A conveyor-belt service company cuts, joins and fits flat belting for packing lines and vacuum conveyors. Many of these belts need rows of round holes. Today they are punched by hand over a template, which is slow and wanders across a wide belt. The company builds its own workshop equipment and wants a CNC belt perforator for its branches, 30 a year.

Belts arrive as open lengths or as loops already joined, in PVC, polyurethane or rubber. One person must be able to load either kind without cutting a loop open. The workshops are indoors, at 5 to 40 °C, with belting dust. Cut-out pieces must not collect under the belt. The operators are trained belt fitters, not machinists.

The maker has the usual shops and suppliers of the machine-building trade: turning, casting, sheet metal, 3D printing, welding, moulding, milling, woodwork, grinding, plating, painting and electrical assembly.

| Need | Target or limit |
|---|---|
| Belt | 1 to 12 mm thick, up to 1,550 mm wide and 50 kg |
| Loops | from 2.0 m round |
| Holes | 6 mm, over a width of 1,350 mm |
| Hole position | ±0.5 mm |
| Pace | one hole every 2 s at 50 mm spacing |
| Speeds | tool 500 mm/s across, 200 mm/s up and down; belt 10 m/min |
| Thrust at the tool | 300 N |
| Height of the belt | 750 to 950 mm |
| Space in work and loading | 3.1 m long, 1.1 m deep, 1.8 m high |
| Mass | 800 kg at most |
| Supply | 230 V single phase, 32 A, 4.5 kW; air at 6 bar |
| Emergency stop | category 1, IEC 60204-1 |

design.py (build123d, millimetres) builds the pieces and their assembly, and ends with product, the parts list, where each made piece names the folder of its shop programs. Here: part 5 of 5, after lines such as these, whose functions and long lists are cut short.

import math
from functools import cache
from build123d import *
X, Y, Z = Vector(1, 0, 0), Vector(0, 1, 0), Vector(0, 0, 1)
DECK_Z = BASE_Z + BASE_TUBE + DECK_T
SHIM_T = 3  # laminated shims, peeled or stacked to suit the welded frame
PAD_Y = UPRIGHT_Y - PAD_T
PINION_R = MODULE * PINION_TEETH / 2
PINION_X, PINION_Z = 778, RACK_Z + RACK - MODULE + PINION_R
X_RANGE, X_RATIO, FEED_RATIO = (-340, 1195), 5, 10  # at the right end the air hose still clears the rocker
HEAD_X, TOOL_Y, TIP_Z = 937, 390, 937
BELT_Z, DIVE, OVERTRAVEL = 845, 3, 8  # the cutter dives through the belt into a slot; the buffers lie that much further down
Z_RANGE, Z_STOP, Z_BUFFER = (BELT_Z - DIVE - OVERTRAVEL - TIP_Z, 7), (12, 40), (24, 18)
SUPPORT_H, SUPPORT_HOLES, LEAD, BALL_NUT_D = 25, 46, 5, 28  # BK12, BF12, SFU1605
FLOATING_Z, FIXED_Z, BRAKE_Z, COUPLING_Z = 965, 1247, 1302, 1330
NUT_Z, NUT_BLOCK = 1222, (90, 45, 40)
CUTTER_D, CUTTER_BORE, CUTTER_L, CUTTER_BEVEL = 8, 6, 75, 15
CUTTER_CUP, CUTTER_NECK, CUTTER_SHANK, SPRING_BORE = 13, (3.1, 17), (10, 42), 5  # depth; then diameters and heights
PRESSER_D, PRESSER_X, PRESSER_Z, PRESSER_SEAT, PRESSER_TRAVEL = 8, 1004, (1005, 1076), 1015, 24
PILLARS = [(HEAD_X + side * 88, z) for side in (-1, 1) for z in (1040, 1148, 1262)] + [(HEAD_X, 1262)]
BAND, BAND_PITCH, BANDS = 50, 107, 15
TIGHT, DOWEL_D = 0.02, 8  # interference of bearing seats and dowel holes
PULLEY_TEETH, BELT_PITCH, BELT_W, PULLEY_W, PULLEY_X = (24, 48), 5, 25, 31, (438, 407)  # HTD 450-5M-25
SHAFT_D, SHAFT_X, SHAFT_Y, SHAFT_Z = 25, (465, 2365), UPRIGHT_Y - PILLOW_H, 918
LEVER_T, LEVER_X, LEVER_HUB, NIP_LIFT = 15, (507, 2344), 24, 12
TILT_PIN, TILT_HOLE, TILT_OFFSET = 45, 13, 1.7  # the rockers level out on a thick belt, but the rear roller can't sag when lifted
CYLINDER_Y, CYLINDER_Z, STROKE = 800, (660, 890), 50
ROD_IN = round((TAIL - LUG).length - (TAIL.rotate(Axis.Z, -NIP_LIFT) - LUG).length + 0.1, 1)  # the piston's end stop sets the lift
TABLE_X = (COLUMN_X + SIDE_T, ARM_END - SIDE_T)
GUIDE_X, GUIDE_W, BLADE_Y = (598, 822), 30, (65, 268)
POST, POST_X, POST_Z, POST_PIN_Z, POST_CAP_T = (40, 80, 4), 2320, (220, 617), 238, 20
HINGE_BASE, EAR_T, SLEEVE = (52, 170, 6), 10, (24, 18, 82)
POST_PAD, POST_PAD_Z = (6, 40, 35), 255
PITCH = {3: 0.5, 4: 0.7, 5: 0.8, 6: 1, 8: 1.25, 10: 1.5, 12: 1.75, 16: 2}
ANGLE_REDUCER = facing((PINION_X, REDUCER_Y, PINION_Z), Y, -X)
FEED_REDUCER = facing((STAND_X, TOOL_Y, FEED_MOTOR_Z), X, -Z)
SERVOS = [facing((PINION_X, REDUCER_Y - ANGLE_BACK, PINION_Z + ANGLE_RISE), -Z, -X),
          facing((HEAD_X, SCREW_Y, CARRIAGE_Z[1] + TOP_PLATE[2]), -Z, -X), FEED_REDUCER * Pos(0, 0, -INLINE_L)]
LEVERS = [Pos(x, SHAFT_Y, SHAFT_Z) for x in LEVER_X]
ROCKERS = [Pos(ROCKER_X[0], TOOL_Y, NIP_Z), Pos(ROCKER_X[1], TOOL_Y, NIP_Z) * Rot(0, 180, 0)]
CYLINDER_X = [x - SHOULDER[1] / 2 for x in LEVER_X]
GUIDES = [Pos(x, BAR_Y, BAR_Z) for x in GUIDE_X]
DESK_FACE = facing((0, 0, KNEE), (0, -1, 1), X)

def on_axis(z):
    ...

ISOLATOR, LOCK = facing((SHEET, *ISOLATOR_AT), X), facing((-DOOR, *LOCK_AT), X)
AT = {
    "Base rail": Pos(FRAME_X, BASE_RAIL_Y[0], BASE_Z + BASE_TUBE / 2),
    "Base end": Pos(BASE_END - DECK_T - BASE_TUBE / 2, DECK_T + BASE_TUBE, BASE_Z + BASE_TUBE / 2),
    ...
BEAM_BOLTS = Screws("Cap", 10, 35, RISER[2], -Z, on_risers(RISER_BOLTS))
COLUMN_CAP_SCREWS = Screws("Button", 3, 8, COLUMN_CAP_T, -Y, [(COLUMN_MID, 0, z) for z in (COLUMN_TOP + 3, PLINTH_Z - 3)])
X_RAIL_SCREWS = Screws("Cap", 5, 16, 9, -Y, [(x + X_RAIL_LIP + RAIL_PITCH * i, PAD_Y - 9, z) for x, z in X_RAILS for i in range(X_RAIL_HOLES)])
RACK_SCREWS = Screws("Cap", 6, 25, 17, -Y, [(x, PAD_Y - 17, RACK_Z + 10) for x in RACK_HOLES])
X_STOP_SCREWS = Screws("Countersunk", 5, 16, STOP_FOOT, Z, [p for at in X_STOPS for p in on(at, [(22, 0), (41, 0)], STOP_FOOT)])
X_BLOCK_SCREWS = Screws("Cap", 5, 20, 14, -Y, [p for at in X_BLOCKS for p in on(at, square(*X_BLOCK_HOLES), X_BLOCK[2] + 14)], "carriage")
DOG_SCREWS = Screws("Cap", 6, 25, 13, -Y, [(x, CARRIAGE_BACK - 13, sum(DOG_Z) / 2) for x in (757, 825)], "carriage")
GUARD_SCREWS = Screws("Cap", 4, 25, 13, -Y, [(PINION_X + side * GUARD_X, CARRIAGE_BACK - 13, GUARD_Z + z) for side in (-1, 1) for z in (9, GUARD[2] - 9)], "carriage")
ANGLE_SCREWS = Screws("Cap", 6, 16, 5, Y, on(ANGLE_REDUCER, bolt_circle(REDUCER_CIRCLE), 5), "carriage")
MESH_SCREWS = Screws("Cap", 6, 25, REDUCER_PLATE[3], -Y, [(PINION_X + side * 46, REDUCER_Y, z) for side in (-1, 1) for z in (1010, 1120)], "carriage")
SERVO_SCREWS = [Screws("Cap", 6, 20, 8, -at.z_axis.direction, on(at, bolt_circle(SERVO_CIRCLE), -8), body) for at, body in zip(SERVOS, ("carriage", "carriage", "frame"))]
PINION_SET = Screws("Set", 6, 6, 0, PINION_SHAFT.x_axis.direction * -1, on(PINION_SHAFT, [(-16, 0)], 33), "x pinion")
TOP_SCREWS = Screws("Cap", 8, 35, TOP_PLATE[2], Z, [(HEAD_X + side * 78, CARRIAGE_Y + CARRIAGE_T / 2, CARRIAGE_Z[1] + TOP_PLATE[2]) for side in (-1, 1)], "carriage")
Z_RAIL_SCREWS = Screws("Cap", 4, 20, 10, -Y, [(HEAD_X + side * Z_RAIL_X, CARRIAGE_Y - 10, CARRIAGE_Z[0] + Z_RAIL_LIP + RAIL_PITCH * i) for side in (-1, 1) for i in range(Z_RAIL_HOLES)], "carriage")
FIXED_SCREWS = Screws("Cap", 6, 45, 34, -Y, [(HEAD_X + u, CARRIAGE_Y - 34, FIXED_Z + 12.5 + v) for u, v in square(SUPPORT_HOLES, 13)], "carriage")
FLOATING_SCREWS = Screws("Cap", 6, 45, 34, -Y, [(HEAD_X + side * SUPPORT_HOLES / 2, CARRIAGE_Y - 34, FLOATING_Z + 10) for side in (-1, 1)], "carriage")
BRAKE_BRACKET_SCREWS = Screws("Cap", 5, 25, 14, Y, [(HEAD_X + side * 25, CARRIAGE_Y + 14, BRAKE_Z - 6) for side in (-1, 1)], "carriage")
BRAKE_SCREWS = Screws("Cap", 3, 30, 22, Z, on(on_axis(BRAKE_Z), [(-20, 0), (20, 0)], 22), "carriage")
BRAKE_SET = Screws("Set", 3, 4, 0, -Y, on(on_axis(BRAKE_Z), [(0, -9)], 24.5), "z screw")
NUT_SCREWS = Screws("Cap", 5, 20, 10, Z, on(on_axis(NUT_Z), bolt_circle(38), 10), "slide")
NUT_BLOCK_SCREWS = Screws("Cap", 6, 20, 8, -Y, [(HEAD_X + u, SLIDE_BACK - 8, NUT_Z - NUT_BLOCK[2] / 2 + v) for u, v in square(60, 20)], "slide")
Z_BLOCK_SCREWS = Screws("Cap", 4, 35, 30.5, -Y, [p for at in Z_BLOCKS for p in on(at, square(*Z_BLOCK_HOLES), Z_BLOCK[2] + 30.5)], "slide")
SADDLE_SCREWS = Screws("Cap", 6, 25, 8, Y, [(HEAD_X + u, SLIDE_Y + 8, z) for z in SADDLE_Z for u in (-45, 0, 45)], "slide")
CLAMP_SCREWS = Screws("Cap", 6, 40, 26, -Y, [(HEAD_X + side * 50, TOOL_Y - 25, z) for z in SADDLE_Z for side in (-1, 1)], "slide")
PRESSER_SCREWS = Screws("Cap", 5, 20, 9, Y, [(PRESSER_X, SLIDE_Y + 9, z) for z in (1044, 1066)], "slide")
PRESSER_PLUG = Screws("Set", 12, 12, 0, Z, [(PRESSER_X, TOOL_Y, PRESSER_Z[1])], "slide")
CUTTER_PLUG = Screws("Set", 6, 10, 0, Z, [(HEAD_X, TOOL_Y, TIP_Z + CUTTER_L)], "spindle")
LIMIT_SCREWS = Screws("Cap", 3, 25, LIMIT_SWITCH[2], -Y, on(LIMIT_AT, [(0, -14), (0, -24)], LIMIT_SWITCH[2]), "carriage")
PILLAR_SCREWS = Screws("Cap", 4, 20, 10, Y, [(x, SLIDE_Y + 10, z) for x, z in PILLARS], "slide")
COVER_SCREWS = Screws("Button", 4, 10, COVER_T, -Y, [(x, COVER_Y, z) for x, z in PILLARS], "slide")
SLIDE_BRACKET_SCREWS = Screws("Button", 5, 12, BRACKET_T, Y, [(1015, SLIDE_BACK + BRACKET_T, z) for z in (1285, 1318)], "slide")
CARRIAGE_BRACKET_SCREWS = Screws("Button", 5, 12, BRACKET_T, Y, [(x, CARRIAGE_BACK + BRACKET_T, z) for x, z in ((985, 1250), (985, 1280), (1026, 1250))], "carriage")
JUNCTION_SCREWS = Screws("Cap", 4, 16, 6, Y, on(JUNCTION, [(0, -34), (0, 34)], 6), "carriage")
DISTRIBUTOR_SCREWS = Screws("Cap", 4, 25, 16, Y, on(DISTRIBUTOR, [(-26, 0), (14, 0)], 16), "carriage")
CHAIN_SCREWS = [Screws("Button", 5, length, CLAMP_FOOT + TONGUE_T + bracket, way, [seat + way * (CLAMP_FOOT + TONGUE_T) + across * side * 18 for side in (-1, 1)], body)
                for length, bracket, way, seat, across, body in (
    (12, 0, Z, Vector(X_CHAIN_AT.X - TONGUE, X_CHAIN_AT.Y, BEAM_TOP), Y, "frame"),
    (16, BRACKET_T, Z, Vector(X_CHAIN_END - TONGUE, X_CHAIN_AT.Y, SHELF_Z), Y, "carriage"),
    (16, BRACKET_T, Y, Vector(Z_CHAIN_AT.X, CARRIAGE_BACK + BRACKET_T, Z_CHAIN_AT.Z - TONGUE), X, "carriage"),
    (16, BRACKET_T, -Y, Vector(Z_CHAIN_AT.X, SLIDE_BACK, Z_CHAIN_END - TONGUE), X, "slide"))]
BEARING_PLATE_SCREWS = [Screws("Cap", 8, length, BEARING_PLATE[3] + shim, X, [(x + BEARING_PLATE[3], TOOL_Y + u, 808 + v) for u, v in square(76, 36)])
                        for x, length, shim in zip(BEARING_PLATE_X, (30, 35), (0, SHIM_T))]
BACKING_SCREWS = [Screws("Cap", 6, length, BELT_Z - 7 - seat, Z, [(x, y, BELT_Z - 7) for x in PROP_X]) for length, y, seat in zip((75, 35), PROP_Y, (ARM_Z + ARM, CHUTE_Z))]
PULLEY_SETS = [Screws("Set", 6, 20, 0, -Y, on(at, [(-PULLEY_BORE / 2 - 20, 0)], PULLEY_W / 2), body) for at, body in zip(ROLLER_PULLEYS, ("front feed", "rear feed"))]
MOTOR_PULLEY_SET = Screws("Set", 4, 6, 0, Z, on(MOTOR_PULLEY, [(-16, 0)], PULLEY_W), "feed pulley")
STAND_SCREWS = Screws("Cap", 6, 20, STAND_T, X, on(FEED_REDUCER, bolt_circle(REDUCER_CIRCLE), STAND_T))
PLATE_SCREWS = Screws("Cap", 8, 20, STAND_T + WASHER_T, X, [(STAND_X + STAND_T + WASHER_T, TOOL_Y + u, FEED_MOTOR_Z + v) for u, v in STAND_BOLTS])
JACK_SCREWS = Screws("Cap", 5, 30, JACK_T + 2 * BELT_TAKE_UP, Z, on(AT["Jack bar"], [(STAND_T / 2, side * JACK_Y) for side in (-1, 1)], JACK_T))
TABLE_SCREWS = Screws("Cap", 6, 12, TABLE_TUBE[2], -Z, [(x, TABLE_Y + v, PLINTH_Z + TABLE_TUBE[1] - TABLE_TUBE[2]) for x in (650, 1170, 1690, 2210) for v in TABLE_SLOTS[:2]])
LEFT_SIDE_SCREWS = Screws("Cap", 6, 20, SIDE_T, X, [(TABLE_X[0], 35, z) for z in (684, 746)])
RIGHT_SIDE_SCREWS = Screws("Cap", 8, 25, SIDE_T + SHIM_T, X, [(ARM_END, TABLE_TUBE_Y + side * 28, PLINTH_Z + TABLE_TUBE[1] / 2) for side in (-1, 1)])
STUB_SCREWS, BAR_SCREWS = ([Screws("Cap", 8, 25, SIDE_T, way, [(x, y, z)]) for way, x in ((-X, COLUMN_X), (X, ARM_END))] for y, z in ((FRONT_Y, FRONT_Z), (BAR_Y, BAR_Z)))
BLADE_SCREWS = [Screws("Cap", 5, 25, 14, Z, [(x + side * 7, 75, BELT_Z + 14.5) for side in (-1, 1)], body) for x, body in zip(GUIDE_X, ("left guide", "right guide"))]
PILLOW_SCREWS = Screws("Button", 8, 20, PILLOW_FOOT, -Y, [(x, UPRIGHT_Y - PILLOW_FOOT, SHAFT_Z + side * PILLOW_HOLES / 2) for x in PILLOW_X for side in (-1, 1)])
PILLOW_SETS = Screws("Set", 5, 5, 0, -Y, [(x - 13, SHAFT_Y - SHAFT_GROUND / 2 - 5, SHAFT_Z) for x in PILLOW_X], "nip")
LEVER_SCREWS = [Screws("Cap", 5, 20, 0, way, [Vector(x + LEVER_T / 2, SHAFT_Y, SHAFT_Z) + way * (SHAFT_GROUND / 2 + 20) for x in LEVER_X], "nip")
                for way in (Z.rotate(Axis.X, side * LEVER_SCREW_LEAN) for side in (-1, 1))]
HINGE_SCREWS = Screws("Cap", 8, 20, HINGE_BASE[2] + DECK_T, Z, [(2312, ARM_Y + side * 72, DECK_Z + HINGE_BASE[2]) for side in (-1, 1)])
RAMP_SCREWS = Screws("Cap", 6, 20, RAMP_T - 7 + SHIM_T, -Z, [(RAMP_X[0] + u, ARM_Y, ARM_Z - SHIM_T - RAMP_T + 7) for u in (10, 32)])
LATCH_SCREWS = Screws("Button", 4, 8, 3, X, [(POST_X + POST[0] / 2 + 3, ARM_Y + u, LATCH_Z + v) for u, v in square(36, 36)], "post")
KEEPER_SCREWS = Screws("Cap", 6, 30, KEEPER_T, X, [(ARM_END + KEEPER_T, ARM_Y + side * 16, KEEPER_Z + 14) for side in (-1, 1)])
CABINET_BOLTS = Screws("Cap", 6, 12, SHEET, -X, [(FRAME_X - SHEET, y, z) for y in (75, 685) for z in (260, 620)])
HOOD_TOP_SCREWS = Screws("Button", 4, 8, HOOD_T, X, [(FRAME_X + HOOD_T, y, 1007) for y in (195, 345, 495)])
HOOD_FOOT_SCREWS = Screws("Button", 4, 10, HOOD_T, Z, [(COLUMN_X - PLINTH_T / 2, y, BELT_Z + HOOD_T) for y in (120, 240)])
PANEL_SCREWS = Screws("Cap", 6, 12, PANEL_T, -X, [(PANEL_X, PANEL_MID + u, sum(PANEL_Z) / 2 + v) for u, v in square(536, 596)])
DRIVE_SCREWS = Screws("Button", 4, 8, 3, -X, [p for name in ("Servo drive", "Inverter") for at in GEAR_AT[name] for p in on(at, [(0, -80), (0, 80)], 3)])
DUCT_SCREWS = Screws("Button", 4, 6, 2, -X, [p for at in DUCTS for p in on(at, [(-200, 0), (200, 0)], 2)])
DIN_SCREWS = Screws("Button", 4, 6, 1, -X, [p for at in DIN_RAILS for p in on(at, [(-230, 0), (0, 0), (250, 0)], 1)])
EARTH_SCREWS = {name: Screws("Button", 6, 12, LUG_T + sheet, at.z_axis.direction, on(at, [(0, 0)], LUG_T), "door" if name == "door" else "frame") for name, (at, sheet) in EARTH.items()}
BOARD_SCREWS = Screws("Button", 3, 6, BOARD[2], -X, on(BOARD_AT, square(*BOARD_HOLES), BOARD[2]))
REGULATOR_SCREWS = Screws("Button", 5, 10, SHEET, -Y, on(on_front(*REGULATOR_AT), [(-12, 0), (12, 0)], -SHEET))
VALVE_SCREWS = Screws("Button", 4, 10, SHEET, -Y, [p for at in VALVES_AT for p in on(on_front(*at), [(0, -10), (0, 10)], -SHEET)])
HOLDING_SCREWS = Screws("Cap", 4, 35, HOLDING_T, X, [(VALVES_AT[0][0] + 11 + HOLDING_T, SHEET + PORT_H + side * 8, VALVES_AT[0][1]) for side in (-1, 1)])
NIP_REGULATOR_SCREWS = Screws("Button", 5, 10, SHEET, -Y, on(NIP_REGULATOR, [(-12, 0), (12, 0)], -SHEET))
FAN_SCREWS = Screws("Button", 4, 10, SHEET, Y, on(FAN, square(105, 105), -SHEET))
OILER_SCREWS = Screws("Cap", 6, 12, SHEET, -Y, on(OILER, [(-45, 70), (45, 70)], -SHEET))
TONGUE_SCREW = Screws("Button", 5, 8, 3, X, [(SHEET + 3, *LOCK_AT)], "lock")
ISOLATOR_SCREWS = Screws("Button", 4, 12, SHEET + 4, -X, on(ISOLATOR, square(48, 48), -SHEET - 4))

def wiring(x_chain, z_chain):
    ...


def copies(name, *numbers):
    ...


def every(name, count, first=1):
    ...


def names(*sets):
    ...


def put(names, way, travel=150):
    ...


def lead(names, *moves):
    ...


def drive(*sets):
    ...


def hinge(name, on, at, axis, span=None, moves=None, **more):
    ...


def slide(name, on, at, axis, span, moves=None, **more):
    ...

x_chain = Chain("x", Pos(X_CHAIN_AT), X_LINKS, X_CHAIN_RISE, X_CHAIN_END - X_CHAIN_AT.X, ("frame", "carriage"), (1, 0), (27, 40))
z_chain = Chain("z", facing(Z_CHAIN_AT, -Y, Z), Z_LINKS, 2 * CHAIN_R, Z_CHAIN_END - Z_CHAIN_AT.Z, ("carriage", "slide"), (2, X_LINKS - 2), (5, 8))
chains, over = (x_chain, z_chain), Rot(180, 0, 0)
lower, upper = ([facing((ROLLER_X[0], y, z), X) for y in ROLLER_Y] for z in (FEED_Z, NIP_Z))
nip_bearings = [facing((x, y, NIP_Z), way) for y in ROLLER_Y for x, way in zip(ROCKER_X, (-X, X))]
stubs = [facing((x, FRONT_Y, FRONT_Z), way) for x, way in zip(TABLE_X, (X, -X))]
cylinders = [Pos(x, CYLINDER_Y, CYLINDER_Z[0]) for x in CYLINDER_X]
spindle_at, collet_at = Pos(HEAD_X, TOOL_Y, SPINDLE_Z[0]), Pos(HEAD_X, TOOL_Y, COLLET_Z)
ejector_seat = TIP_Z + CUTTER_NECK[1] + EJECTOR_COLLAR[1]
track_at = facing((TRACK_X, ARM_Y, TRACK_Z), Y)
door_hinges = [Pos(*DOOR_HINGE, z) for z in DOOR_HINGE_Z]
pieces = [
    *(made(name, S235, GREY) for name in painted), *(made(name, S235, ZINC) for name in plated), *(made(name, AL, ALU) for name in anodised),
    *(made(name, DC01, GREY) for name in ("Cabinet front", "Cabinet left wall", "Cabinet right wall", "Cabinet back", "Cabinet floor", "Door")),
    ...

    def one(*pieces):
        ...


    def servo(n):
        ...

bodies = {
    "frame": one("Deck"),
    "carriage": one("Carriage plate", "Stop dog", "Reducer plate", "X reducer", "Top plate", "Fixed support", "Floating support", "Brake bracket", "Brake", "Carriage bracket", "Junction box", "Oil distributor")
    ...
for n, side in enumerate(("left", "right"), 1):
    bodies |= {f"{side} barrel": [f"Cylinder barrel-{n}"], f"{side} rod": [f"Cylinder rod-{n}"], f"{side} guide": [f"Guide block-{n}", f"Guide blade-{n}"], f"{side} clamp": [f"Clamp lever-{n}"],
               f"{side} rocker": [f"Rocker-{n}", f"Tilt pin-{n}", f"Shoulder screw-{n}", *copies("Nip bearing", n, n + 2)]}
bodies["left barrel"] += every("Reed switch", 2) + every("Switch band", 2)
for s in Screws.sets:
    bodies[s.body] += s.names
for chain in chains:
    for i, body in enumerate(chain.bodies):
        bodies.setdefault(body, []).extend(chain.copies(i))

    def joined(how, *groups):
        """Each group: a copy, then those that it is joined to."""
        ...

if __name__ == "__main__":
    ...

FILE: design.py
    joins = [
        # MAG fillet welds; the cabinet and the hood are TIG welded at their corners
        *joined("weld", *([f"Base rail-{n}", *every("Base cross", 3), "Base end-1", f"Left foot plate-{n}", f"Right foot plate-{n}", "Deck-1"] for n in (1, 2)),
                ["Deck-1", *one("Front column", "Middle column", "Left upright", "Right upright", "Table brace"), *every("Gusset", 3), *every("Arm brace", 2)],
                ["Column head-1", *one("Front column", "Middle column", "Left upright", "Arm", "Plinth side", "Motor stand"), *every("Plinth end", 2)],
                ["Left upright-1", "Upright cap-1", "Gusset-1", "Cylinder lug-1"], ["Right upright-1", "Right upright cap-1", "Gusset-2", "Gusset-3", "Cylinder lug-2"],
                ["Middle column-1", *every("Arm brace", 2)], ["Table brace-1", "Front column-1", "Table tube-1"], ["Plinth side-1", *every("Plinth end", 2), "Table tube-1"],
                ["Arm-1", *every("Arm brace", 2), *every("Rib", 3), *one("Arm cap", "Bearing lug", "Backing tube")], one("Motor stand", "Jack bar"), ["Table tube-1", "Table tube cap-1", *every("Rib", 3)],
                ["Beam-1", *one("Beam cap", "Left beam foot", "Right beam foot", "Upper pad", "Lower pad")],
                *([f"Feed tube-{n}", f"Drive journal-{n}", f"Tail journal-{n}"] for n in (1, 2)), *([f"Roller tube-{n}", *every("Nip journal", 2, 2 * n - 1)] for n in (1, 2)),
                one("Hinge base", "Hinge ear", "Front hinge ear"), one("Post", "Post cap", "Post sleeve", "Post pad"), ["Drive hood-1", "Hood side-1"],
                ["Cabinet front-1", *one("Cabinet left wall", "Cabinet right wall", "Cabinet back", "Cabinet floor")],
                ["Cabinet right wall-1", *one("Cabinet back", "Cabinet floor"), *every("Weld standoff", 5)],
                ["Cabinet left wall-1", *one("Cabinet back", "Cabinet floor"), *every("Door hinge pin", 2)], ["Door-1", *every("Door hinge socket", 2), "Weld standoff-6"]),
        # The latch's grip is dip-moulded on its handle
        *joined("glue", ["Front roller-1", *every("Roller cup", 2)], one("Latch bolt", "Latch grip"), one("Ejector", "Ejector collar"), *([f"Feed tube-{n}", f"Roller cover-{n}"] for n in (1, 2)),
                *([f"Roller tube-{n}", f"End band-{n}", *every("Band", BANDS, BANDS * (n - 1) + 1)] for n in (1, 2))),
        # The bearings' inner rings are a light tap fit (js6), drawn at the nominal size
        *joined("press", *([f"Bearing plate-{n}", *copies("Feed bearing", n, n + 2)] for n in (1, 2)), *([f"Rocker-{n}", f"Tilt pin-{n}", *copies("Nip bearing", n, n + 2)] for n in (1, 2)),
                *([f"Drive journal-{n}", f"Feed bearing ring-{2 * n - 1}"] for n in (1, 2)), *([f"Tail journal-{n}", f"Feed bearing ring-{2 * n}"] for n in (1, 2)),
                *([f"Nip journal-{n}", f"Nip bearing ring-{n}"] for n in range(1, 5)), *([f"Roller cup-{n}", f"Front bearing-{n}"] for n in (1, 2)),
                *([f"Roller stub-{n}", f"Front bearing ring-{n}"] for n in (1, 2)), ["Upright cap-1", "Beam dowel-1"], ["Right upright cap-1", "Beam dowel-2"],
                one("Post cap", "Track roller pin"), *([f"Z stop pin-{n}", f"Z buffer-{n}"] for n in (1, 2)),
                ["Post sleeve-1", *every("Post bush", 2)], ["Backplate-1", *every("Board standoff", 4)], ["Ball screw-1", "Floating support ring-1"],
                ["Carriage plate-1", *every("Z stop pin", 3), *every("Datum pin", 8)], *([f"Lever pin-{n}", f"Nip lever-{n}", "Nip shaft-1"] for n in (1, 2)), ["Cabinet right wall-1", *every("Clinch nut", 3)]),
        *joined("clamp", ["Coupling-1", "Ball screw-1", "Servo rotor-2"], ["X reducer input-1", "Servo rotor-1"], ["Feed reducer input-1", "Servo rotor-3"],
                ["Spindle-1", *every("Spindle cap", 2)], ["Collet-1", "Cutter-1"], ["Screen-1", *every("Screen clip", 4)], *([f"Switch band-{n}", f"Reed switch-{n}", "Cylinder barrel-1"] for n in (1, 2))),
        *joined("snap", ["DIN rail-1", *one("Power supply", "Branch breakers", "Motion controller", "Safety relay")], ["DIN rail-2", *one("Breaker", "Line filter", "Terminal strip"), *every("Contactor", 2)]),
        *joined("rests", *([f"Rib-{n}", "Slug tray-1"] for n in (1, 2, 3)), ["Deck-1", "Film roll-1", "Loose strip-1", "Mains plug-1"], ["Loose strip-1", "Loose strip-2"]),
    ]

    tilt = [math.degrees(math.asin((TILT_OFFSET + side * (TILT_HOLE - DOWEL_D) / 2) / TILT_PIN)) for side in (-1, 1)]
    drop, reach = POST_PIN_Z - DECK_Z - HINGE_BASE[2], HINGE_BASE[0] / 2 + 2
    fold = 90 + math.degrees(math.acos((POST[0] / 2 + POST_PAD[0]) / math.hypot(drop, reach)) - math.atan2(reach, drop))
    guide_spans = [(TABLE_X[0] + GUIDE_W / 2 - GUIDE_X[0], GUIDE_X[1] - GUIDE_X[0] - GUIDE_W), (GUIDE_X[0] - GUIDE_X[1] + GUIDE_W, TABLE_X[1] - GUIDE_W / 2 - GUIDE_X[1])]
    joints = [
        slide("x", "frame", (HEAD_X, PAD_Y, PINION_Z), X, X_RANGE, "carriage"),
        hinge("x pinion", "carriage", ANGLE_REDUCER.position, Y), hinge("x rotor", "carriage", SERVOS[0].position, Z),
        slide("z", "carriage", on_axis(NUT_Z).position, Z, Z_RANGE, "slide"), hinge("z screw", "carriage", on_axis(FIXED_Z).position, Z),
        hinge("spindle", "slide", spindle_at.position, -Z), slide("presser", "slide", (PRESSER_X, TOOL_Y, PRESSER_Z[0]), Z, (0, PRESSER_TRAVEL)),
        slide("ejector", "spindle", (HEAD_X, TOOL_Y, ejector_seat), Z, (0, CUTTER_CUP)), hinge("track roller", "post", track_at.position, Y),
        hinge("feed", "frame", lower[0].position, -X, moves="front feed"), hinge("rear feed", "frame", lower[1].position, -X),
        hinge("feed pulley", "frame", FEED_REDUCER.position, -X), hinge("feed rotor", "frame", SERVOS[2].position, -X),
        hinge("nip", "frame", LEVERS[0].position, -X, (0, NIP_LIFT)),
        hinge("rocker", "nip", ROCKERS[0].position, X, tilt, "left rocker", after={"nip": NIP_LIFT}, holds_by="load"), hinge("right rocker", "nip", ROCKERS[1].position, X),
        hinge("front nip roller", "left rocker", upper[0].position, X), hinge("rear nip roller", "left rocker", upper[1].position, X),
        hinge("front roller", "frame", stubs[0].position, X),
        slide("latch", "post", AT["Latch"].position, Z, (-20, 0), holds_by=["Latch-1", "Latch bolt-1"]),
        hinge("post", "frame", AT["Post"].position, Y, (0, fold), after={"latch": -20}, holds_by=["Latch bolt-1", "Keeper-1"]),
        hinge("lock", "door", LOCK.position, X, (0, 90), holds_by=["Lock housing-1", "Lock cam-1"]),
        hinge("door", "frame", door_hinges[0].position, -Z, (0, 182.5), after={"lock": 90}, holds_by="hand", lifts_off=True),
        *x_chain.joints(), *z_chain.joints(),
    ]
    for n, side in enumerate(("left", "right")):
        joints += [hinge(f"{side} barrel", "frame", cylinders[n].position, X), slide(f"{side} rod", f"{side} barrel", cylinders[n].position, Z, (-ROD_IN, STROKE - ROD_IN)),
                   slide(f"{side} guide", "frame", GUIDES[n].position, X, guide_spans[n], after={f"{side} clamp": 360}, holds_by=[f"Clamp lever-{n + 1}", "Guide bar-1"]),
                   {**hinge(f"{side} clamp", f"{side} guide", GUIDES[n].position, Z, (0, 17 * 360)), "type": "screw", "pitch": PITCH[8], "comes_out": True}]

    def travel(chain, joint, start, end, seconds, **more):
        count = math.ceil(abs(end - start) / 24)
        spots = [round(start + (end - start) * k / count, 1) for k in range(1, count + 1)]
        return [{"move": {joint: s, **chain.rolled(s), **{name: a + (b - a) * k / count for name, (a, b) in more.items()}}, "seconds": seconds / count, "steady": True} for k, s in enumerate(spots, 1)]

    def hole(n):
        turned, low = 1440 * n, BELT_Z - DIVE - TIP_Z
        return travel(z_chain, "z", 0, low, 0.5, spindle=(turned, turned + 720)) + travel(z_chain, "z", low, 0, 0.5, spindle=(turned + 720, turned + 1440))

    order = [
        # the welded frame
        put("Base rail-1", Z), put(every("Base cross", 3) + ["Base end-1"], Z), put("Base rail-2", Y),
        put(every("Left foot plate", 2) + every("Right foot plate", 2), -Z, 40), put("Deck-1", Z),
        put(one("Front column", "Middle column", "Left upright", "Right upright"), Z), put("Column head-1", Z), put(one("Upright cap", "Right upright cap") + every("Gusset", 3), Z),
        put(every("Cylinder lug", 2), Y), put("Motor stand-1", Z), put("Jack bar-1", Z), put("Plinth side-1", Z), put(every("Plinth end", 2), Z), put(every("Arm brace", 2), X), put("Arm-1", Z), put("Arm cap-1", X),
        put("Bearing lug-1", Z), put("Backing tube-1", Z), put("Table brace-1", X), put("Table tube-1", Z), put("Table tube cap-1", X), put(every("Rib", 3), Z),
        *(step for n in range(1, 5) for step in ({"group": f"foot {n}", "steps": [put(f"Levelling foot-{n}", Z), put(f"Foot nut-{n}", Z, 50)]}, put(f"@foot {n}", -Z, 50))),
        put("Column cap-1", -Y), *drive(COLUMN_CAP_SCREWS),
        # the beam
        {"group": "beam", "steps": [put("Beam-1", Z), put("Beam cap-1", X), put(one("Left beam foot", "Right beam foot"), -Z), put(one("Upper pad", "Lower pad"), -Y), put("Beam grommet-1", Z)]},
        put(every("Beam dowel", 2), Z), put("@beam", Z), *drive(BEAM_BOLTS),
        put(every("X rail", 2), -Y), put("Long rack-1", -Y), put("Short rack-1", -Y), *drive(X_RAIL_SCREWS, RACK_SCREWS),
        put(copies("X block", 1, 3), X, 1650), put(copies("X block", 2, 4), X, 1450),
        put(every("X stop", 2), Z), *drive(X_STOP_SCREWS), put("Buffer-1", X, 20), put("Buffer-2", -X, 20),
        # the post
        put("Arm grommet-1", X, 20), *(put(f"Post shim-{n}", -Z, 20) for n in range(SHIM_T, 0, -1)), put("Post stop-1", -Z, 40), put(RAMP_SCREWS.names, -Z, 35),
        {"group": "hinge", "steps": [put("Hinge base-1", Z), put(one("Hinge ear", "Front hinge ear"), Z)]}, put("@hinge", Z), *drive(HINGE_SCREWS),
        {"group": "post", "steps": [put("Post-1", Z), put("Post sleeve-1", Y), put("Post cap-1", Z), put("Post bush-1", -Y), put("Post bush-2", Y), put("Post pad-1", X),
                                    put(one("Track roller", "Track roller ring"), Z, 30), put("Track roller pin-1", Y, 80), put(one("Latch", "Latch bolt", "Latch grip"), X), *drive(LATCH_SCREWS)]},
        put("@post", X), put(every("Friction washer", 2), X, 50), put("Post pin-1", -Y), put("Disc spring-1", Y, 30), put("Post nut-1", Y, 30),
        {"group": "keeper", "steps": [put("Keeper-1", Z), put("Proximity switch-4", Z, 60), put("Switch nut-4", Z, 40)]}, put("@keeper", Z, 30), *drive(KEEPER_SCREWS),
    ]

    # feed rollers and their drive
    def bearing_plate(n):
        return {"group": f"bearing plate {n}", "steps": [put(f"Bearing plate-{n}", Z), *(put([f"Feed bearing-{k}", f"Feed bearing ring-{k}"], -X, 30) for k in (n, n + 2))]}

    order += [bearing_plate(1), put("@bearing plate 1", X, 4), *drive(BEARING_PLATE_SCREWS[0])]
    for n in (1, 2):
        order += [{"group": f"feed roller {n}", "steps": [put(f"Feed tube-{n}", Z), put(f"Drive journal-{n}", -X), put(f"Tail journal-{n}", X), put(f"Roller cover-{n}", X, 1800)]},
                  put(f"@feed roller {n}", X, 1950), put(f"Key-{n}", Y, 10), put(f"Roller pulley-{n}", -X, 120), put(PULLEY_SETS[n - 1].names, -Y, 35)]
    order += [
        put(every("Plate shim", 4), X, 30), bearing_plate(2), put("@bearing plate 2", X), *drive(BEARING_PLATE_SCREWS[1]),
        put("Slug chute-1", Z), put(every("Backing pillar", 6) + every("Backing spacer", 6), Z), put(every("Backing shim", 12), Z), put(every("Backing strip", 2), Z), *drive(*BACKING_SCREWS),
        put("Motor plate-1", X, 60), put(every("Washer M8", 4), X, 20), *drive(PLATE_SCREWS, JACK_SCREWS),
        put(one("Feed reducer", "Feed reducer output", "Feed reducer input"), -X), *drive(STAND_SCREWS), put("Motor pulley-1", X, 70), *drive(MOTOR_PULLEY_SET),
        put(servo(3), -X), *drive(SERVO_SCREWS[2]),
        {"put": every("Timing belt", 2), "in_place": "wound"},  # the closed belts are looped on with the motor plate let down, which brings the pulleys 15 closer
        # the nip
        {"group": "nip shaft", "steps": [put("Nip shaft-1", Z), put(["Pillow block-2", "Pillow insert-2"], X), put("Nip lever-2", X), put("Lever pin-2", Z, 60)]},
    ]
    for n in (3, 4):
        order += [{"group": f"nip roller {n}", "steps": [put(f"Roller tube-{n - 2}", Z), put(f"Nip journal-{2 * n - 5}", -X), put(f"Nip journal-{2 * n - 4}", X),
                                                         *(put(band, X, 1800) for band in every("Band", BANDS, BANDS * (n - 3) + 1)), put(f"End band-{n - 2}", X, 200)]}]
    for n, way in ((1, -X), (2, X)):
        order += [{"group": f"rocker {n}", "steps": [put(f"Rocker-{n}", Z), put(f"Tilt pin-{n}", way), *(put([f"Nip bearing-{k}", f"Nip bearing ring-{k}"], -way, 30) for k in (n, n + 2))]}]
    order += [
        {"group": "nip", "steps": [put("@nip roller 3", Z), put("@nip roller 4", Z), put("@rocker 1", -X), put("@rocker 2", X), put("@nip shaft", X, 60), put("Nip lever-1", -X),
                                   put(["Pillow block-1", "Pillow insert-1"], -X), put("Lever pin-1", Z, 60), *drive(*LEVER_SCREWS), put("Shoulder screw-1", -X, 40), put("Shoulder screw-2", X, 40)]},
        lead("@nip", Z, -100 * Y, 8 * X, -200 * Y, 300 * Z), *drive(PILLOW_SCREWS, PILLOW_SETS),
        *(put([f"Cylinder barrel-{n}", f"Cylinder rod-{n}"], Y) for n in (1, 2)), put(every("Shoulder screw", 2, 3), -X, 40), put(every("Shoulder screw", 2, 5), X, 40),
        put(every("Reed switch", 2), -X, 30), {"put": every("Switch band", 2), "in_place": "wound"},
        # the table
        put("Slug tray-1", X, 1850), put("Table-1", Z), put(TABLE_SCREWS.names, -Z, 70), put("Left side plate-1", -Y), *drive(LEFT_SIDE_SCREWS),
        {"group": "front roller", "steps": [put("Front roller-1", Z), *(step for n, way in ((1, -X), (2, X)) for step in (
            put(f"Roller cup-{n}", way), put([f"Front bearing-{n}", f"Front bearing ring-{n}"], way), put(f"Roller stub-{n}", way)))]},
        put("@front roller", Z), *drive(STUB_SCREWS[0]),
        {"group": "guides", "steps": [put("Guide bar-1", Z), put("Guide block-1", -X), put("Guide block-2", X, 1600)]}, put("@guides", Z), *drive(BAR_SCREWS[0]),
        put(every("Plate shim", 2, 5), X, 30), put("Right side plate-1", X), *drive(STUB_SCREWS[1], BAR_SCREWS[1], RIGHT_SIDE_SCREWS),  # shimmed to the roller's length
        put(every("Guide blade", 2), Z), *drive(*BLADE_SCREWS), put(every("Clamp lever", 2), Z, 30),
        # the carriage
        {"group": "carriage", "steps": [put("Carriage plate-1", Z), put(every("Z stop pin", 3) + every("Datum pin", 6), -Y, 40), put(every("Z buffer", 2), -Y, 30), put(every("Datum pin", 2, 7), Z, 30),
                                        put("Limit switch-1", -Y, 30), put("Stop dog-1", Y), *drive(LIMIT_SCREWS, DOG_SCREWS)]},
        put("@carriage", Z, 250), *drive(X_BLOCK_SCREWS), put("Pinion guard-1", -X, 80), put("Pinion guard-2", X, 280), *drive(GUARD_SCREWS),
        {"group": "x drive", "steps": [put("Reducer plate-1", Z), put(one("X reducer", "X reducer output", "X reducer input"), -Y), *drive(ANGLE_SCREWS), put("Pinion-1", Y), *drive(PINION_SET)]},
        put("@x drive", -Y), *drive(MESH_SCREWS), put(servo(1), Z), *drive(SERVO_SCREWS[0]),
        put(every("Z rail", 2), -Y), *drive(Z_RAIL_SCREWS), put(copies("Z block", 1, 3), Z, 300), put(copies("Z block", 2, 4), Z, 200),
        put(every("Proximity switch", 2), Z, 50), put(every("Switch nut", 2), Z, 30), put("Proximity switch-3", Y, 50), put("Switch nut-3", Y, 30),
        {"group": "z screw", "steps": [put(one("Ball screw", "Ball nut"), Z), put("Nut block-1", -Z, 300), *drive(NUT_SCREWS), put(one("Fixed support", "Fixed support rings"), Z),
                                       put("Screw locknut-1", Z), put(one("Floating support", "Floating support ring"), -Z)]},
        put("@z screw", -Y), *drive(FIXED_SCREWS, FLOATING_SCREWS), put("Brake bracket-1", Z), *drive(BRAKE_BRACKET_SCREWS),
        put(one("Brake", "Brake hub"), Z), *drive(BRAKE_SCREWS, BRAKE_SET), put("Coupling-1", Z),
        put("Top plate-1", Z), *drive(TOP_SCREWS), put(servo(2), Z), *drive(SERVO_SCREWS[1]),
        # the slide
        {"group": "slide", "steps": [put("Slide plate-1", Z), put(every("Spindle saddle", 2) + ["Presser guide-1"] + every("Cover pillar", len(PILLARS)), -Y), put("Slide bracket-1", Y),
                                     *drive(SADDLE_SCREWS, PRESSER_SCREWS, PILLAR_SCREWS, SLIDE_BRACKET_SCREWS),
                                     put("Presser rod-1", Z), put("Presser foot-1", -Z), put("Presser spring-1", Z), *drive(PRESSER_PLUG)]},
        put(every("Block spacer", 2), -Y), put("@slide", -Y), *drive(Z_BLOCK_SCREWS, NUT_BLOCK_SCREWS),
        {"group": "ejector", "steps": [put("Ejector-1", Z), put("Ejector collar-1", -Z, 30)]},
        {"group": "cutter", "steps": [put("Cutter-1", Z), put("@ejector", Z), put("Ejector spring-1", Z), *drive(CUTTER_PLUG)]},
        {"group": "spindle", "steps": [put(one("Spindle", "Spindle rotor"), Z), put("Collet-1", -Z), put("Collet nut-1", -Z), put("@cutter", -Z)]},
        put("@spindle", -Y), put(every("Spindle cap", 2), -Y), *drive(CLAMP_SCREWS),
        put(one("Carriage bracket", "Junction box", "Oil distributor"), Y), *drive(CARRIAGE_BRACKET_SCREWS, JUNCTION_SCREWS, DISTRIBUTOR_SCREWS),
        *(step for end, place, s in zip(("start-1", "end-1", "start-2", "end-2"), ("Beam", "Shelf", "Carriage", "Slide"), CHAIN_SCREWS)
          for step in (put(f"Chain {end}", s.way, 30), put(f"{place} cable clamp-1", s.way, 30), *drive(s))),
        *(put(every("Lock nut M5", 2, 2 * k + 1), -s.way, 15) for k, s in enumerate(CHAIN_SCREWS[1:])),
        # The links snap together, and their crossbars open for the cables
        *({"put": [name for name in chain.copies(i) if "end" not in name], "in_place": "opened"} for chain in chains for i in range(1, chain.links)),
        {"group": "cover", "steps": [put("Head cover-1", Z), put(one("Air nozzle", "Nozzle tip"), X), put("Thin nut M12-1", -X, 20)]}, put("@cover", -Y, 250), *drive(COVER_SCREWS),
        # the cabinet
        {"group": "cabinet", "steps": [put("Cabinet right wall-1", Z), put(every("Clinch nut", 3) + every("Weld standoff", 5), -X), put("Cabinet front-1", -Y), put("Cabinet floor-1", -Z), put("Cabinet back-1", Y),
                                       put("Cabinet left wall-1", -X), put(every("Door hinge pin", 2), -X), put(one("Small grommet", "Tube grommet", "Wall grommet"), X), put("Large grommet-1", Y)]},
        put("@cabinet", -X, 400), *drive(CABINET_BOLTS),
        *(lead(part, -60 * X, 100 * Z - 100 * Y, -400 * X) for part in (every("Earth lug", 2, 2), every("Toothed washer", 2, 2), names(EARTH_SCREWS["cabinet"], EARTH_SCREWS["frame"]))),
        {"group": "hood", "steps": [put("Drive hood-1", Z), put("Hood side-1", X)]}, put("@hood", Z, 200), *drive(HOOD_TOP_SCREWS, HOOD_FOOT_SCREWS),
        lead("Fan-1", -150 * Y, -400 * Z, -400 * X), put(one("Lubricator", "Nip regulator"), Y), lead(names(OILER_SCREWS, NIP_REGULATOR_SCREWS), -120 * Y, -400 * X), lead("Isolator-1", 20 * X, -300 * Z, -400 * X), put("Isolator handle-1", -X),
        {"group": "air supply", "steps": [put("Filter regulator-1", Z), put("Dump valve-1", -X, 30)]},
        {"group": "nip air", "steps": [put("Nip valve-1", Z), put("Holding valve-1", X, 30), *drive(HOLDING_SCREWS)]},
        {"group": "cooling air", "steps": [put("Solenoid valve-1", Z), put("Blow regulator-1", X, 30)]},
        *(lead(f"@{unit}", 150 * Y - 40 * Z, -400 * X) for unit in ("air supply", "nip air", "cooling air")), *drive(FAN_SCREWS, ISOLATOR_SCREWS, REGULATOR_SCREWS, VALVE_SCREWS),
        put(["Cable gland-1", *every("Air fitting", 2)], -Y), lead(["Gland nut-1", *every("Fitting nut", 2)], 120 * Y, 100 * Z, -400 * X),
        put(every("Legend plate", 3) + ["Stop disc-1"], DESK_FACE.z_axis.direction),
        *(put([f"Button bezel-{n}", cap], DESK_FACE.z_axis.direction) for n, cap in enumerate(("Green button-1", "Emergency stop-1", "Green button-2", "Red button-1"), 1)),
        lead(every("Contact block", 4), -200 * DESK_FACE.z_axis.direction, -400 * X),
        {"group": "backplate", "steps": [put("Backplate-1", Z), put(every("Board standoff", 4), X), put(every("DIN rail", 2) + every("Wiring duct", 2) + every("Servo drive", 3) + one("Inverter", "Earth lug", "Interface board"), -X),
                                         put("Toothed washer-1", -X), *drive(DIN_SCREWS, DUCT_SCREWS, DRIVE_SCREWS, EARTH_SCREWS["backplate"], BOARD_SCREWS), put("Earth nut-1", X, 20),
                                         put(one("Power supply", "Branch breakers", "Motion controller", "Safety relay", "Breaker", "Line filter", "Terminal strip") + every("Contactor", 2), -X)]},
        put("@backplate", -X, 400), *drive(PANEL_SCREWS),
        {"group": "door", "steps": [put("Door-1", Z), put(every("Door hinge socket", 2), Y), put("Weld standoff-6", X, 30), put(one("Lock housing", "Lock cam"), -X), put("Lock nut-1", X, 30),
                                    put("Earth lug-4", X, 30), put("Toothed washer-4", X, 30), *drive(EARTH_SCREWS["door"])]},
        lead("@door", 28 * Z, -200 * X), *(lead(name, 165 * X, 115 * Y, 466 * Z, 300 * DESK_FACE.z_axis.direction) for name in ("Lock tongue-1", *TONGUE_SCREW.names)),
        put(one("Screen", "Screen glass"), DESK_FACE.z_axis.direction), put(copies("Screen clip", 1, 3), -DESK_FACE.y_axis.direction, 8), put(copies("Screen clip", 2, 4), DESK_FACE.y_axis.direction, 8),
        put("Loose strip-1", Z, 50), put("Loose strip-2", Z, 50), put(one("Mains plug", "Plug nut"), Z, 50), lead("Film roll-1", 2 * Z, -250 * X, 400 * Y),
    ]

    motor, motor_peak, motor_rpm, efficiency = 2.39, 7.16, 3000, 0.9  # N m of the 750 W servo
    x_gain, z_gain = X_RATIO * efficiency * 1000 / PINION_R, 2 * math.pi * efficiency * 1000 / LEAD
    feed_gain = FEED_RATIO * PULLEY_TEETH[1] / PULLEY_TEETH[0] * efficiency
    nip_torque = 2 * 0.6 * math.pi * (20 ** 2 - 8 ** 2) * (CYLINDER_Y - SHAFT_Y) / 1000 * efficiency  # two cylinders lifting at 6 bar
    product = {
        "name": "CNC belt perforator",
        "yearly": 30,
        "pieces": {name: what for piece in pieces for name, what in piece.items()},
        "bodies": bodies,
        "joins": joins,
        "joints": joints,
        "stops": [{"joint": "x", "at": X_RANGE[0], "between": ["Stop dog-1", "Buffer-1"]}, {"joint": "x", "at": X_RANGE[1], "between": ["Stop dog-1", "Buffer-2"]},
                  {"joint": "z", "at": Z_RANGE[0], "between": ["Nut block-1", "Z buffer-1"]}, {"joint": "z", "at": Z_RANGE[1], "between": ["Nut block-1", "Z stop pin-3"]},
                  {"joint": "ejector", "at": 0, "between": ["Ejector collar-1", "Cutter-1"]}, {"joint": "ejector", "at": CUTTER_CUP, "between": ["Ejector-1", *CUTTER_PLUG.names]},
                  {"joint": "post", "at": 0, "between": ["Post cap-1", "Post stop-1"]}, {"joint": "post", "at": fold, "between": ["Post pad-1", "Hinge base-1"]},
                  {"joint": "presser", "at": 0, "between": ["Presser rod-1", "Presser guide-1"]}, {"joint": "presser", "at": PRESSER_TRAVEL, "between": ["Presser rod-1", *PRESSER_PLUG.names]}],
        "loops": [x_chain.loop(), z_chain.loop(), {"between": ["front nip roller", "right rocker"], "at": list(nip_bearings[1].position), "axis": [1, 0, 0]},
                  *({"between": [f"{side} rod", "nip"], "at": [x, CYLINDER_Y, CYLINDER_Z[1]], "axis": [1, 0, 0]} for side, x in zip(("left", "right"), CYLINDER_X))],
        "couples": [{"follows": "x pinion", "drive": "x", "ratio": math.degrees(1 / PINION_R), "between": ["Pinion-1", "Long rack-1"], "unit": True},
                    {"follows": "x rotor", "drive": "x pinion", "ratio": X_RATIO, "between": ["X reducer input-1", "X reducer output-1"], "unit": True},
                    {"follows": "z screw", "drive": "z", "ratio": -360 / LEAD, "between": ["Ball screw-1", "Ball nut-1"], "unit": True},
                    {"follows": "feed pulley", "drive": "feed", "between": ["Motor pulley-1", "Roller pulley-1"], "belt": "Timing belt-1"},
                    {"follows": "rear feed", "drive": "feed pulley", "between": ["Roller pulley-2", "Motor pulley-1"], "belt": "Timing belt-2"},
                    {"follows": "feed rotor", "drive": "feed pulley", "ratio": FEED_RATIO, "between": ["Feed reducer input-1", "Feed reducer output-1"], "unit": True},
                    {"follows": "front nip roller", "drive": "feed", "between": ["End band-1", "Roller cover-1"], "friction": True},
                    {"follows": "rear nip roller", "drive": "rear feed", "between": ["End band-2", "Roller cover-2"], "friction": True}],
        "followers": [{"joint": "presser", "between": ["Presser foot-1", "Backing strip-1"], "toward": -1}],
        "springs": [{"copy": "Presser spring-1", "from": ["slide", [PRESSER_X, TOOL_Y, PRESSER_Z[1] - PRESSER_PLUG.length]], "to": ["presser", [PRESSER_X, TOOL_Y, PRESSER_SEAT + 5]]},
                    {"copy": "Ejector spring-1", "from": ["spindle", [HEAD_X, TOOL_Y, TIP_Z + CUTTER_L - CUTTER_PLUG.length]], "to": ["ejector", [HEAD_X, TOOL_Y, ejector_seat]]}],
        "drives": [{"joint": "x", "by": ["Servo motor-1", "Servo rotor-1"], "rated": round(motor * x_gain), "peak": round(motor_peak * x_gain), "speed": 500},
                   {"joint": "z", "by": ["Servo motor-2", "Servo rotor-2"], "rated": round(motor * z_gain), "peak": round(motor_peak * z_gain), "speed": 200, "brake": True},
                   {"joint": "spindle", "by": ["Spindle-1", "Spindle rotor-1"], "rated": 2.4, "peak": 3.6, "speed": 6000 * 6},
                   {"joint": "feed", "by": ["Servo motor-3", "Servo rotor-3"], "rated": round(motor * feed_gain), "peak": round(motor_peak * feed_gain), "speed": 320},
                   {"joint": "nip", "by": ["Cylinder barrel-1", "Cylinder rod-1"], "rated": round(5 / 6 * nip_torque), "peak": round(nip_torque), "speed": 15}],
        "tools": [{"on": "Cutter-1", "at": [HEAD_X, TOOL_Y, TIP_Z], "payload_kg": 0.5}],
        # Supply: 230 V 32 A from the plug (lead 13, 3 x 4 mm2), by gland, isolator, C32 breaker and filter to the terminal strip; the trunk is 6 mm2 (leads 10).
        # Earth: from the plug to the strip's earth blocks, and on to backplate, cabinet, frame and door; each motor's power lead has its own earth core.
        # Drive rail, 230 V, through both contactors: three servo drives (5 A, 16 A peak; each on a C10 and 1.5 mm2; power lead 8 and encoder lead 6 to each motor)
        # and the inverter (7 A; C20 and 2.5 mm2; lead 10 to the spindle). With every motor at its rating the machine takes 4.5 kW, or 28 A at a power factor of 0.7.
        # X, Z and feed move in turn, so one servo peaks at a time, for under 0.2 s: 40 A, a quarter of what trips the C32 at once.
        # Control rail, 24 V 5 A, from the power supply on a C6: controller 0.3 A, screen 0.4 A, fan 0.1 A, safety relay with both coils and the dump valve 0.8 A, interface board 1.5 A.
        # The emergency stop opens both channels of the safety relay. At once the dump valve vents all air, the board's valve outputs lose their feed (SAFE, which the controller reads),
        # and the yellow chain of leads tells the three servo drives and the inverter to brake. After 1 s that chain takes their torque off, both contactors drop and the Z brake loses its feed.
        # The second green button is the reset, in series with both contactors' mirror contacts; it starts nothing. The nip is worked from the screen.
        # Board outputs: Z brake 0.25 A, the nip valve's two coils and the cooling-air valve 0.13 A each, lubricator 0.75 A.
        # Board inputs: X home and end, Z home and end (these and the brake by the junction box and its lead 7), nip down and up, post latched, air pressure, oil level, SAFE, start and stop.
        # Z leaves its home, and the feed runs, only while the nip is down and the post latched; the nip lifts only with Z at home.
        # Air, 6 bar: coiled hose, filter regulator, dump valve, the tees of both valves (the last one plugged). The nip valve lifts through the holding valve, and closes through the nip regulator at 1 bar.
        # Without current or air it stands in its middle: a closed nip is vented and lies there by its weight, and a lifted one stays up on the holding valve. The nozzle gets 2 bar from the blow regulator.
        # Oil goes to the four X blocks; rack, Z blocks and ball nut are greased by hand. Tubes and hoses are listed as cables
        "cables": wiring(x_chain, z_chain),
        "order": order,
        "show": [{"move": {"nip": NIP_LIFT}, "seconds": 0.8}, {"move": {"nip": 0}, "seconds": 0.8}, *hole(0), *travel(x_chain, "x", 0, 430, 0.9), *hole(1),
                 *travel(x_chain, "x", 430, 860, 0.9), *hole(2), {"move": {"feed": 200}, "seconds": 0.7}],
        "carries": [{"on": ["Table-1"], "newtons": 500}],
        "spec": {"grams": 660000, "volts": 230, "watts": 4500, "loads": [{"on": "Cutter-1", "newtons": 300, "way": [0, 0, 1], "at": [HEAD_X, TOOL_Y, TIP_Z]}]},
    }
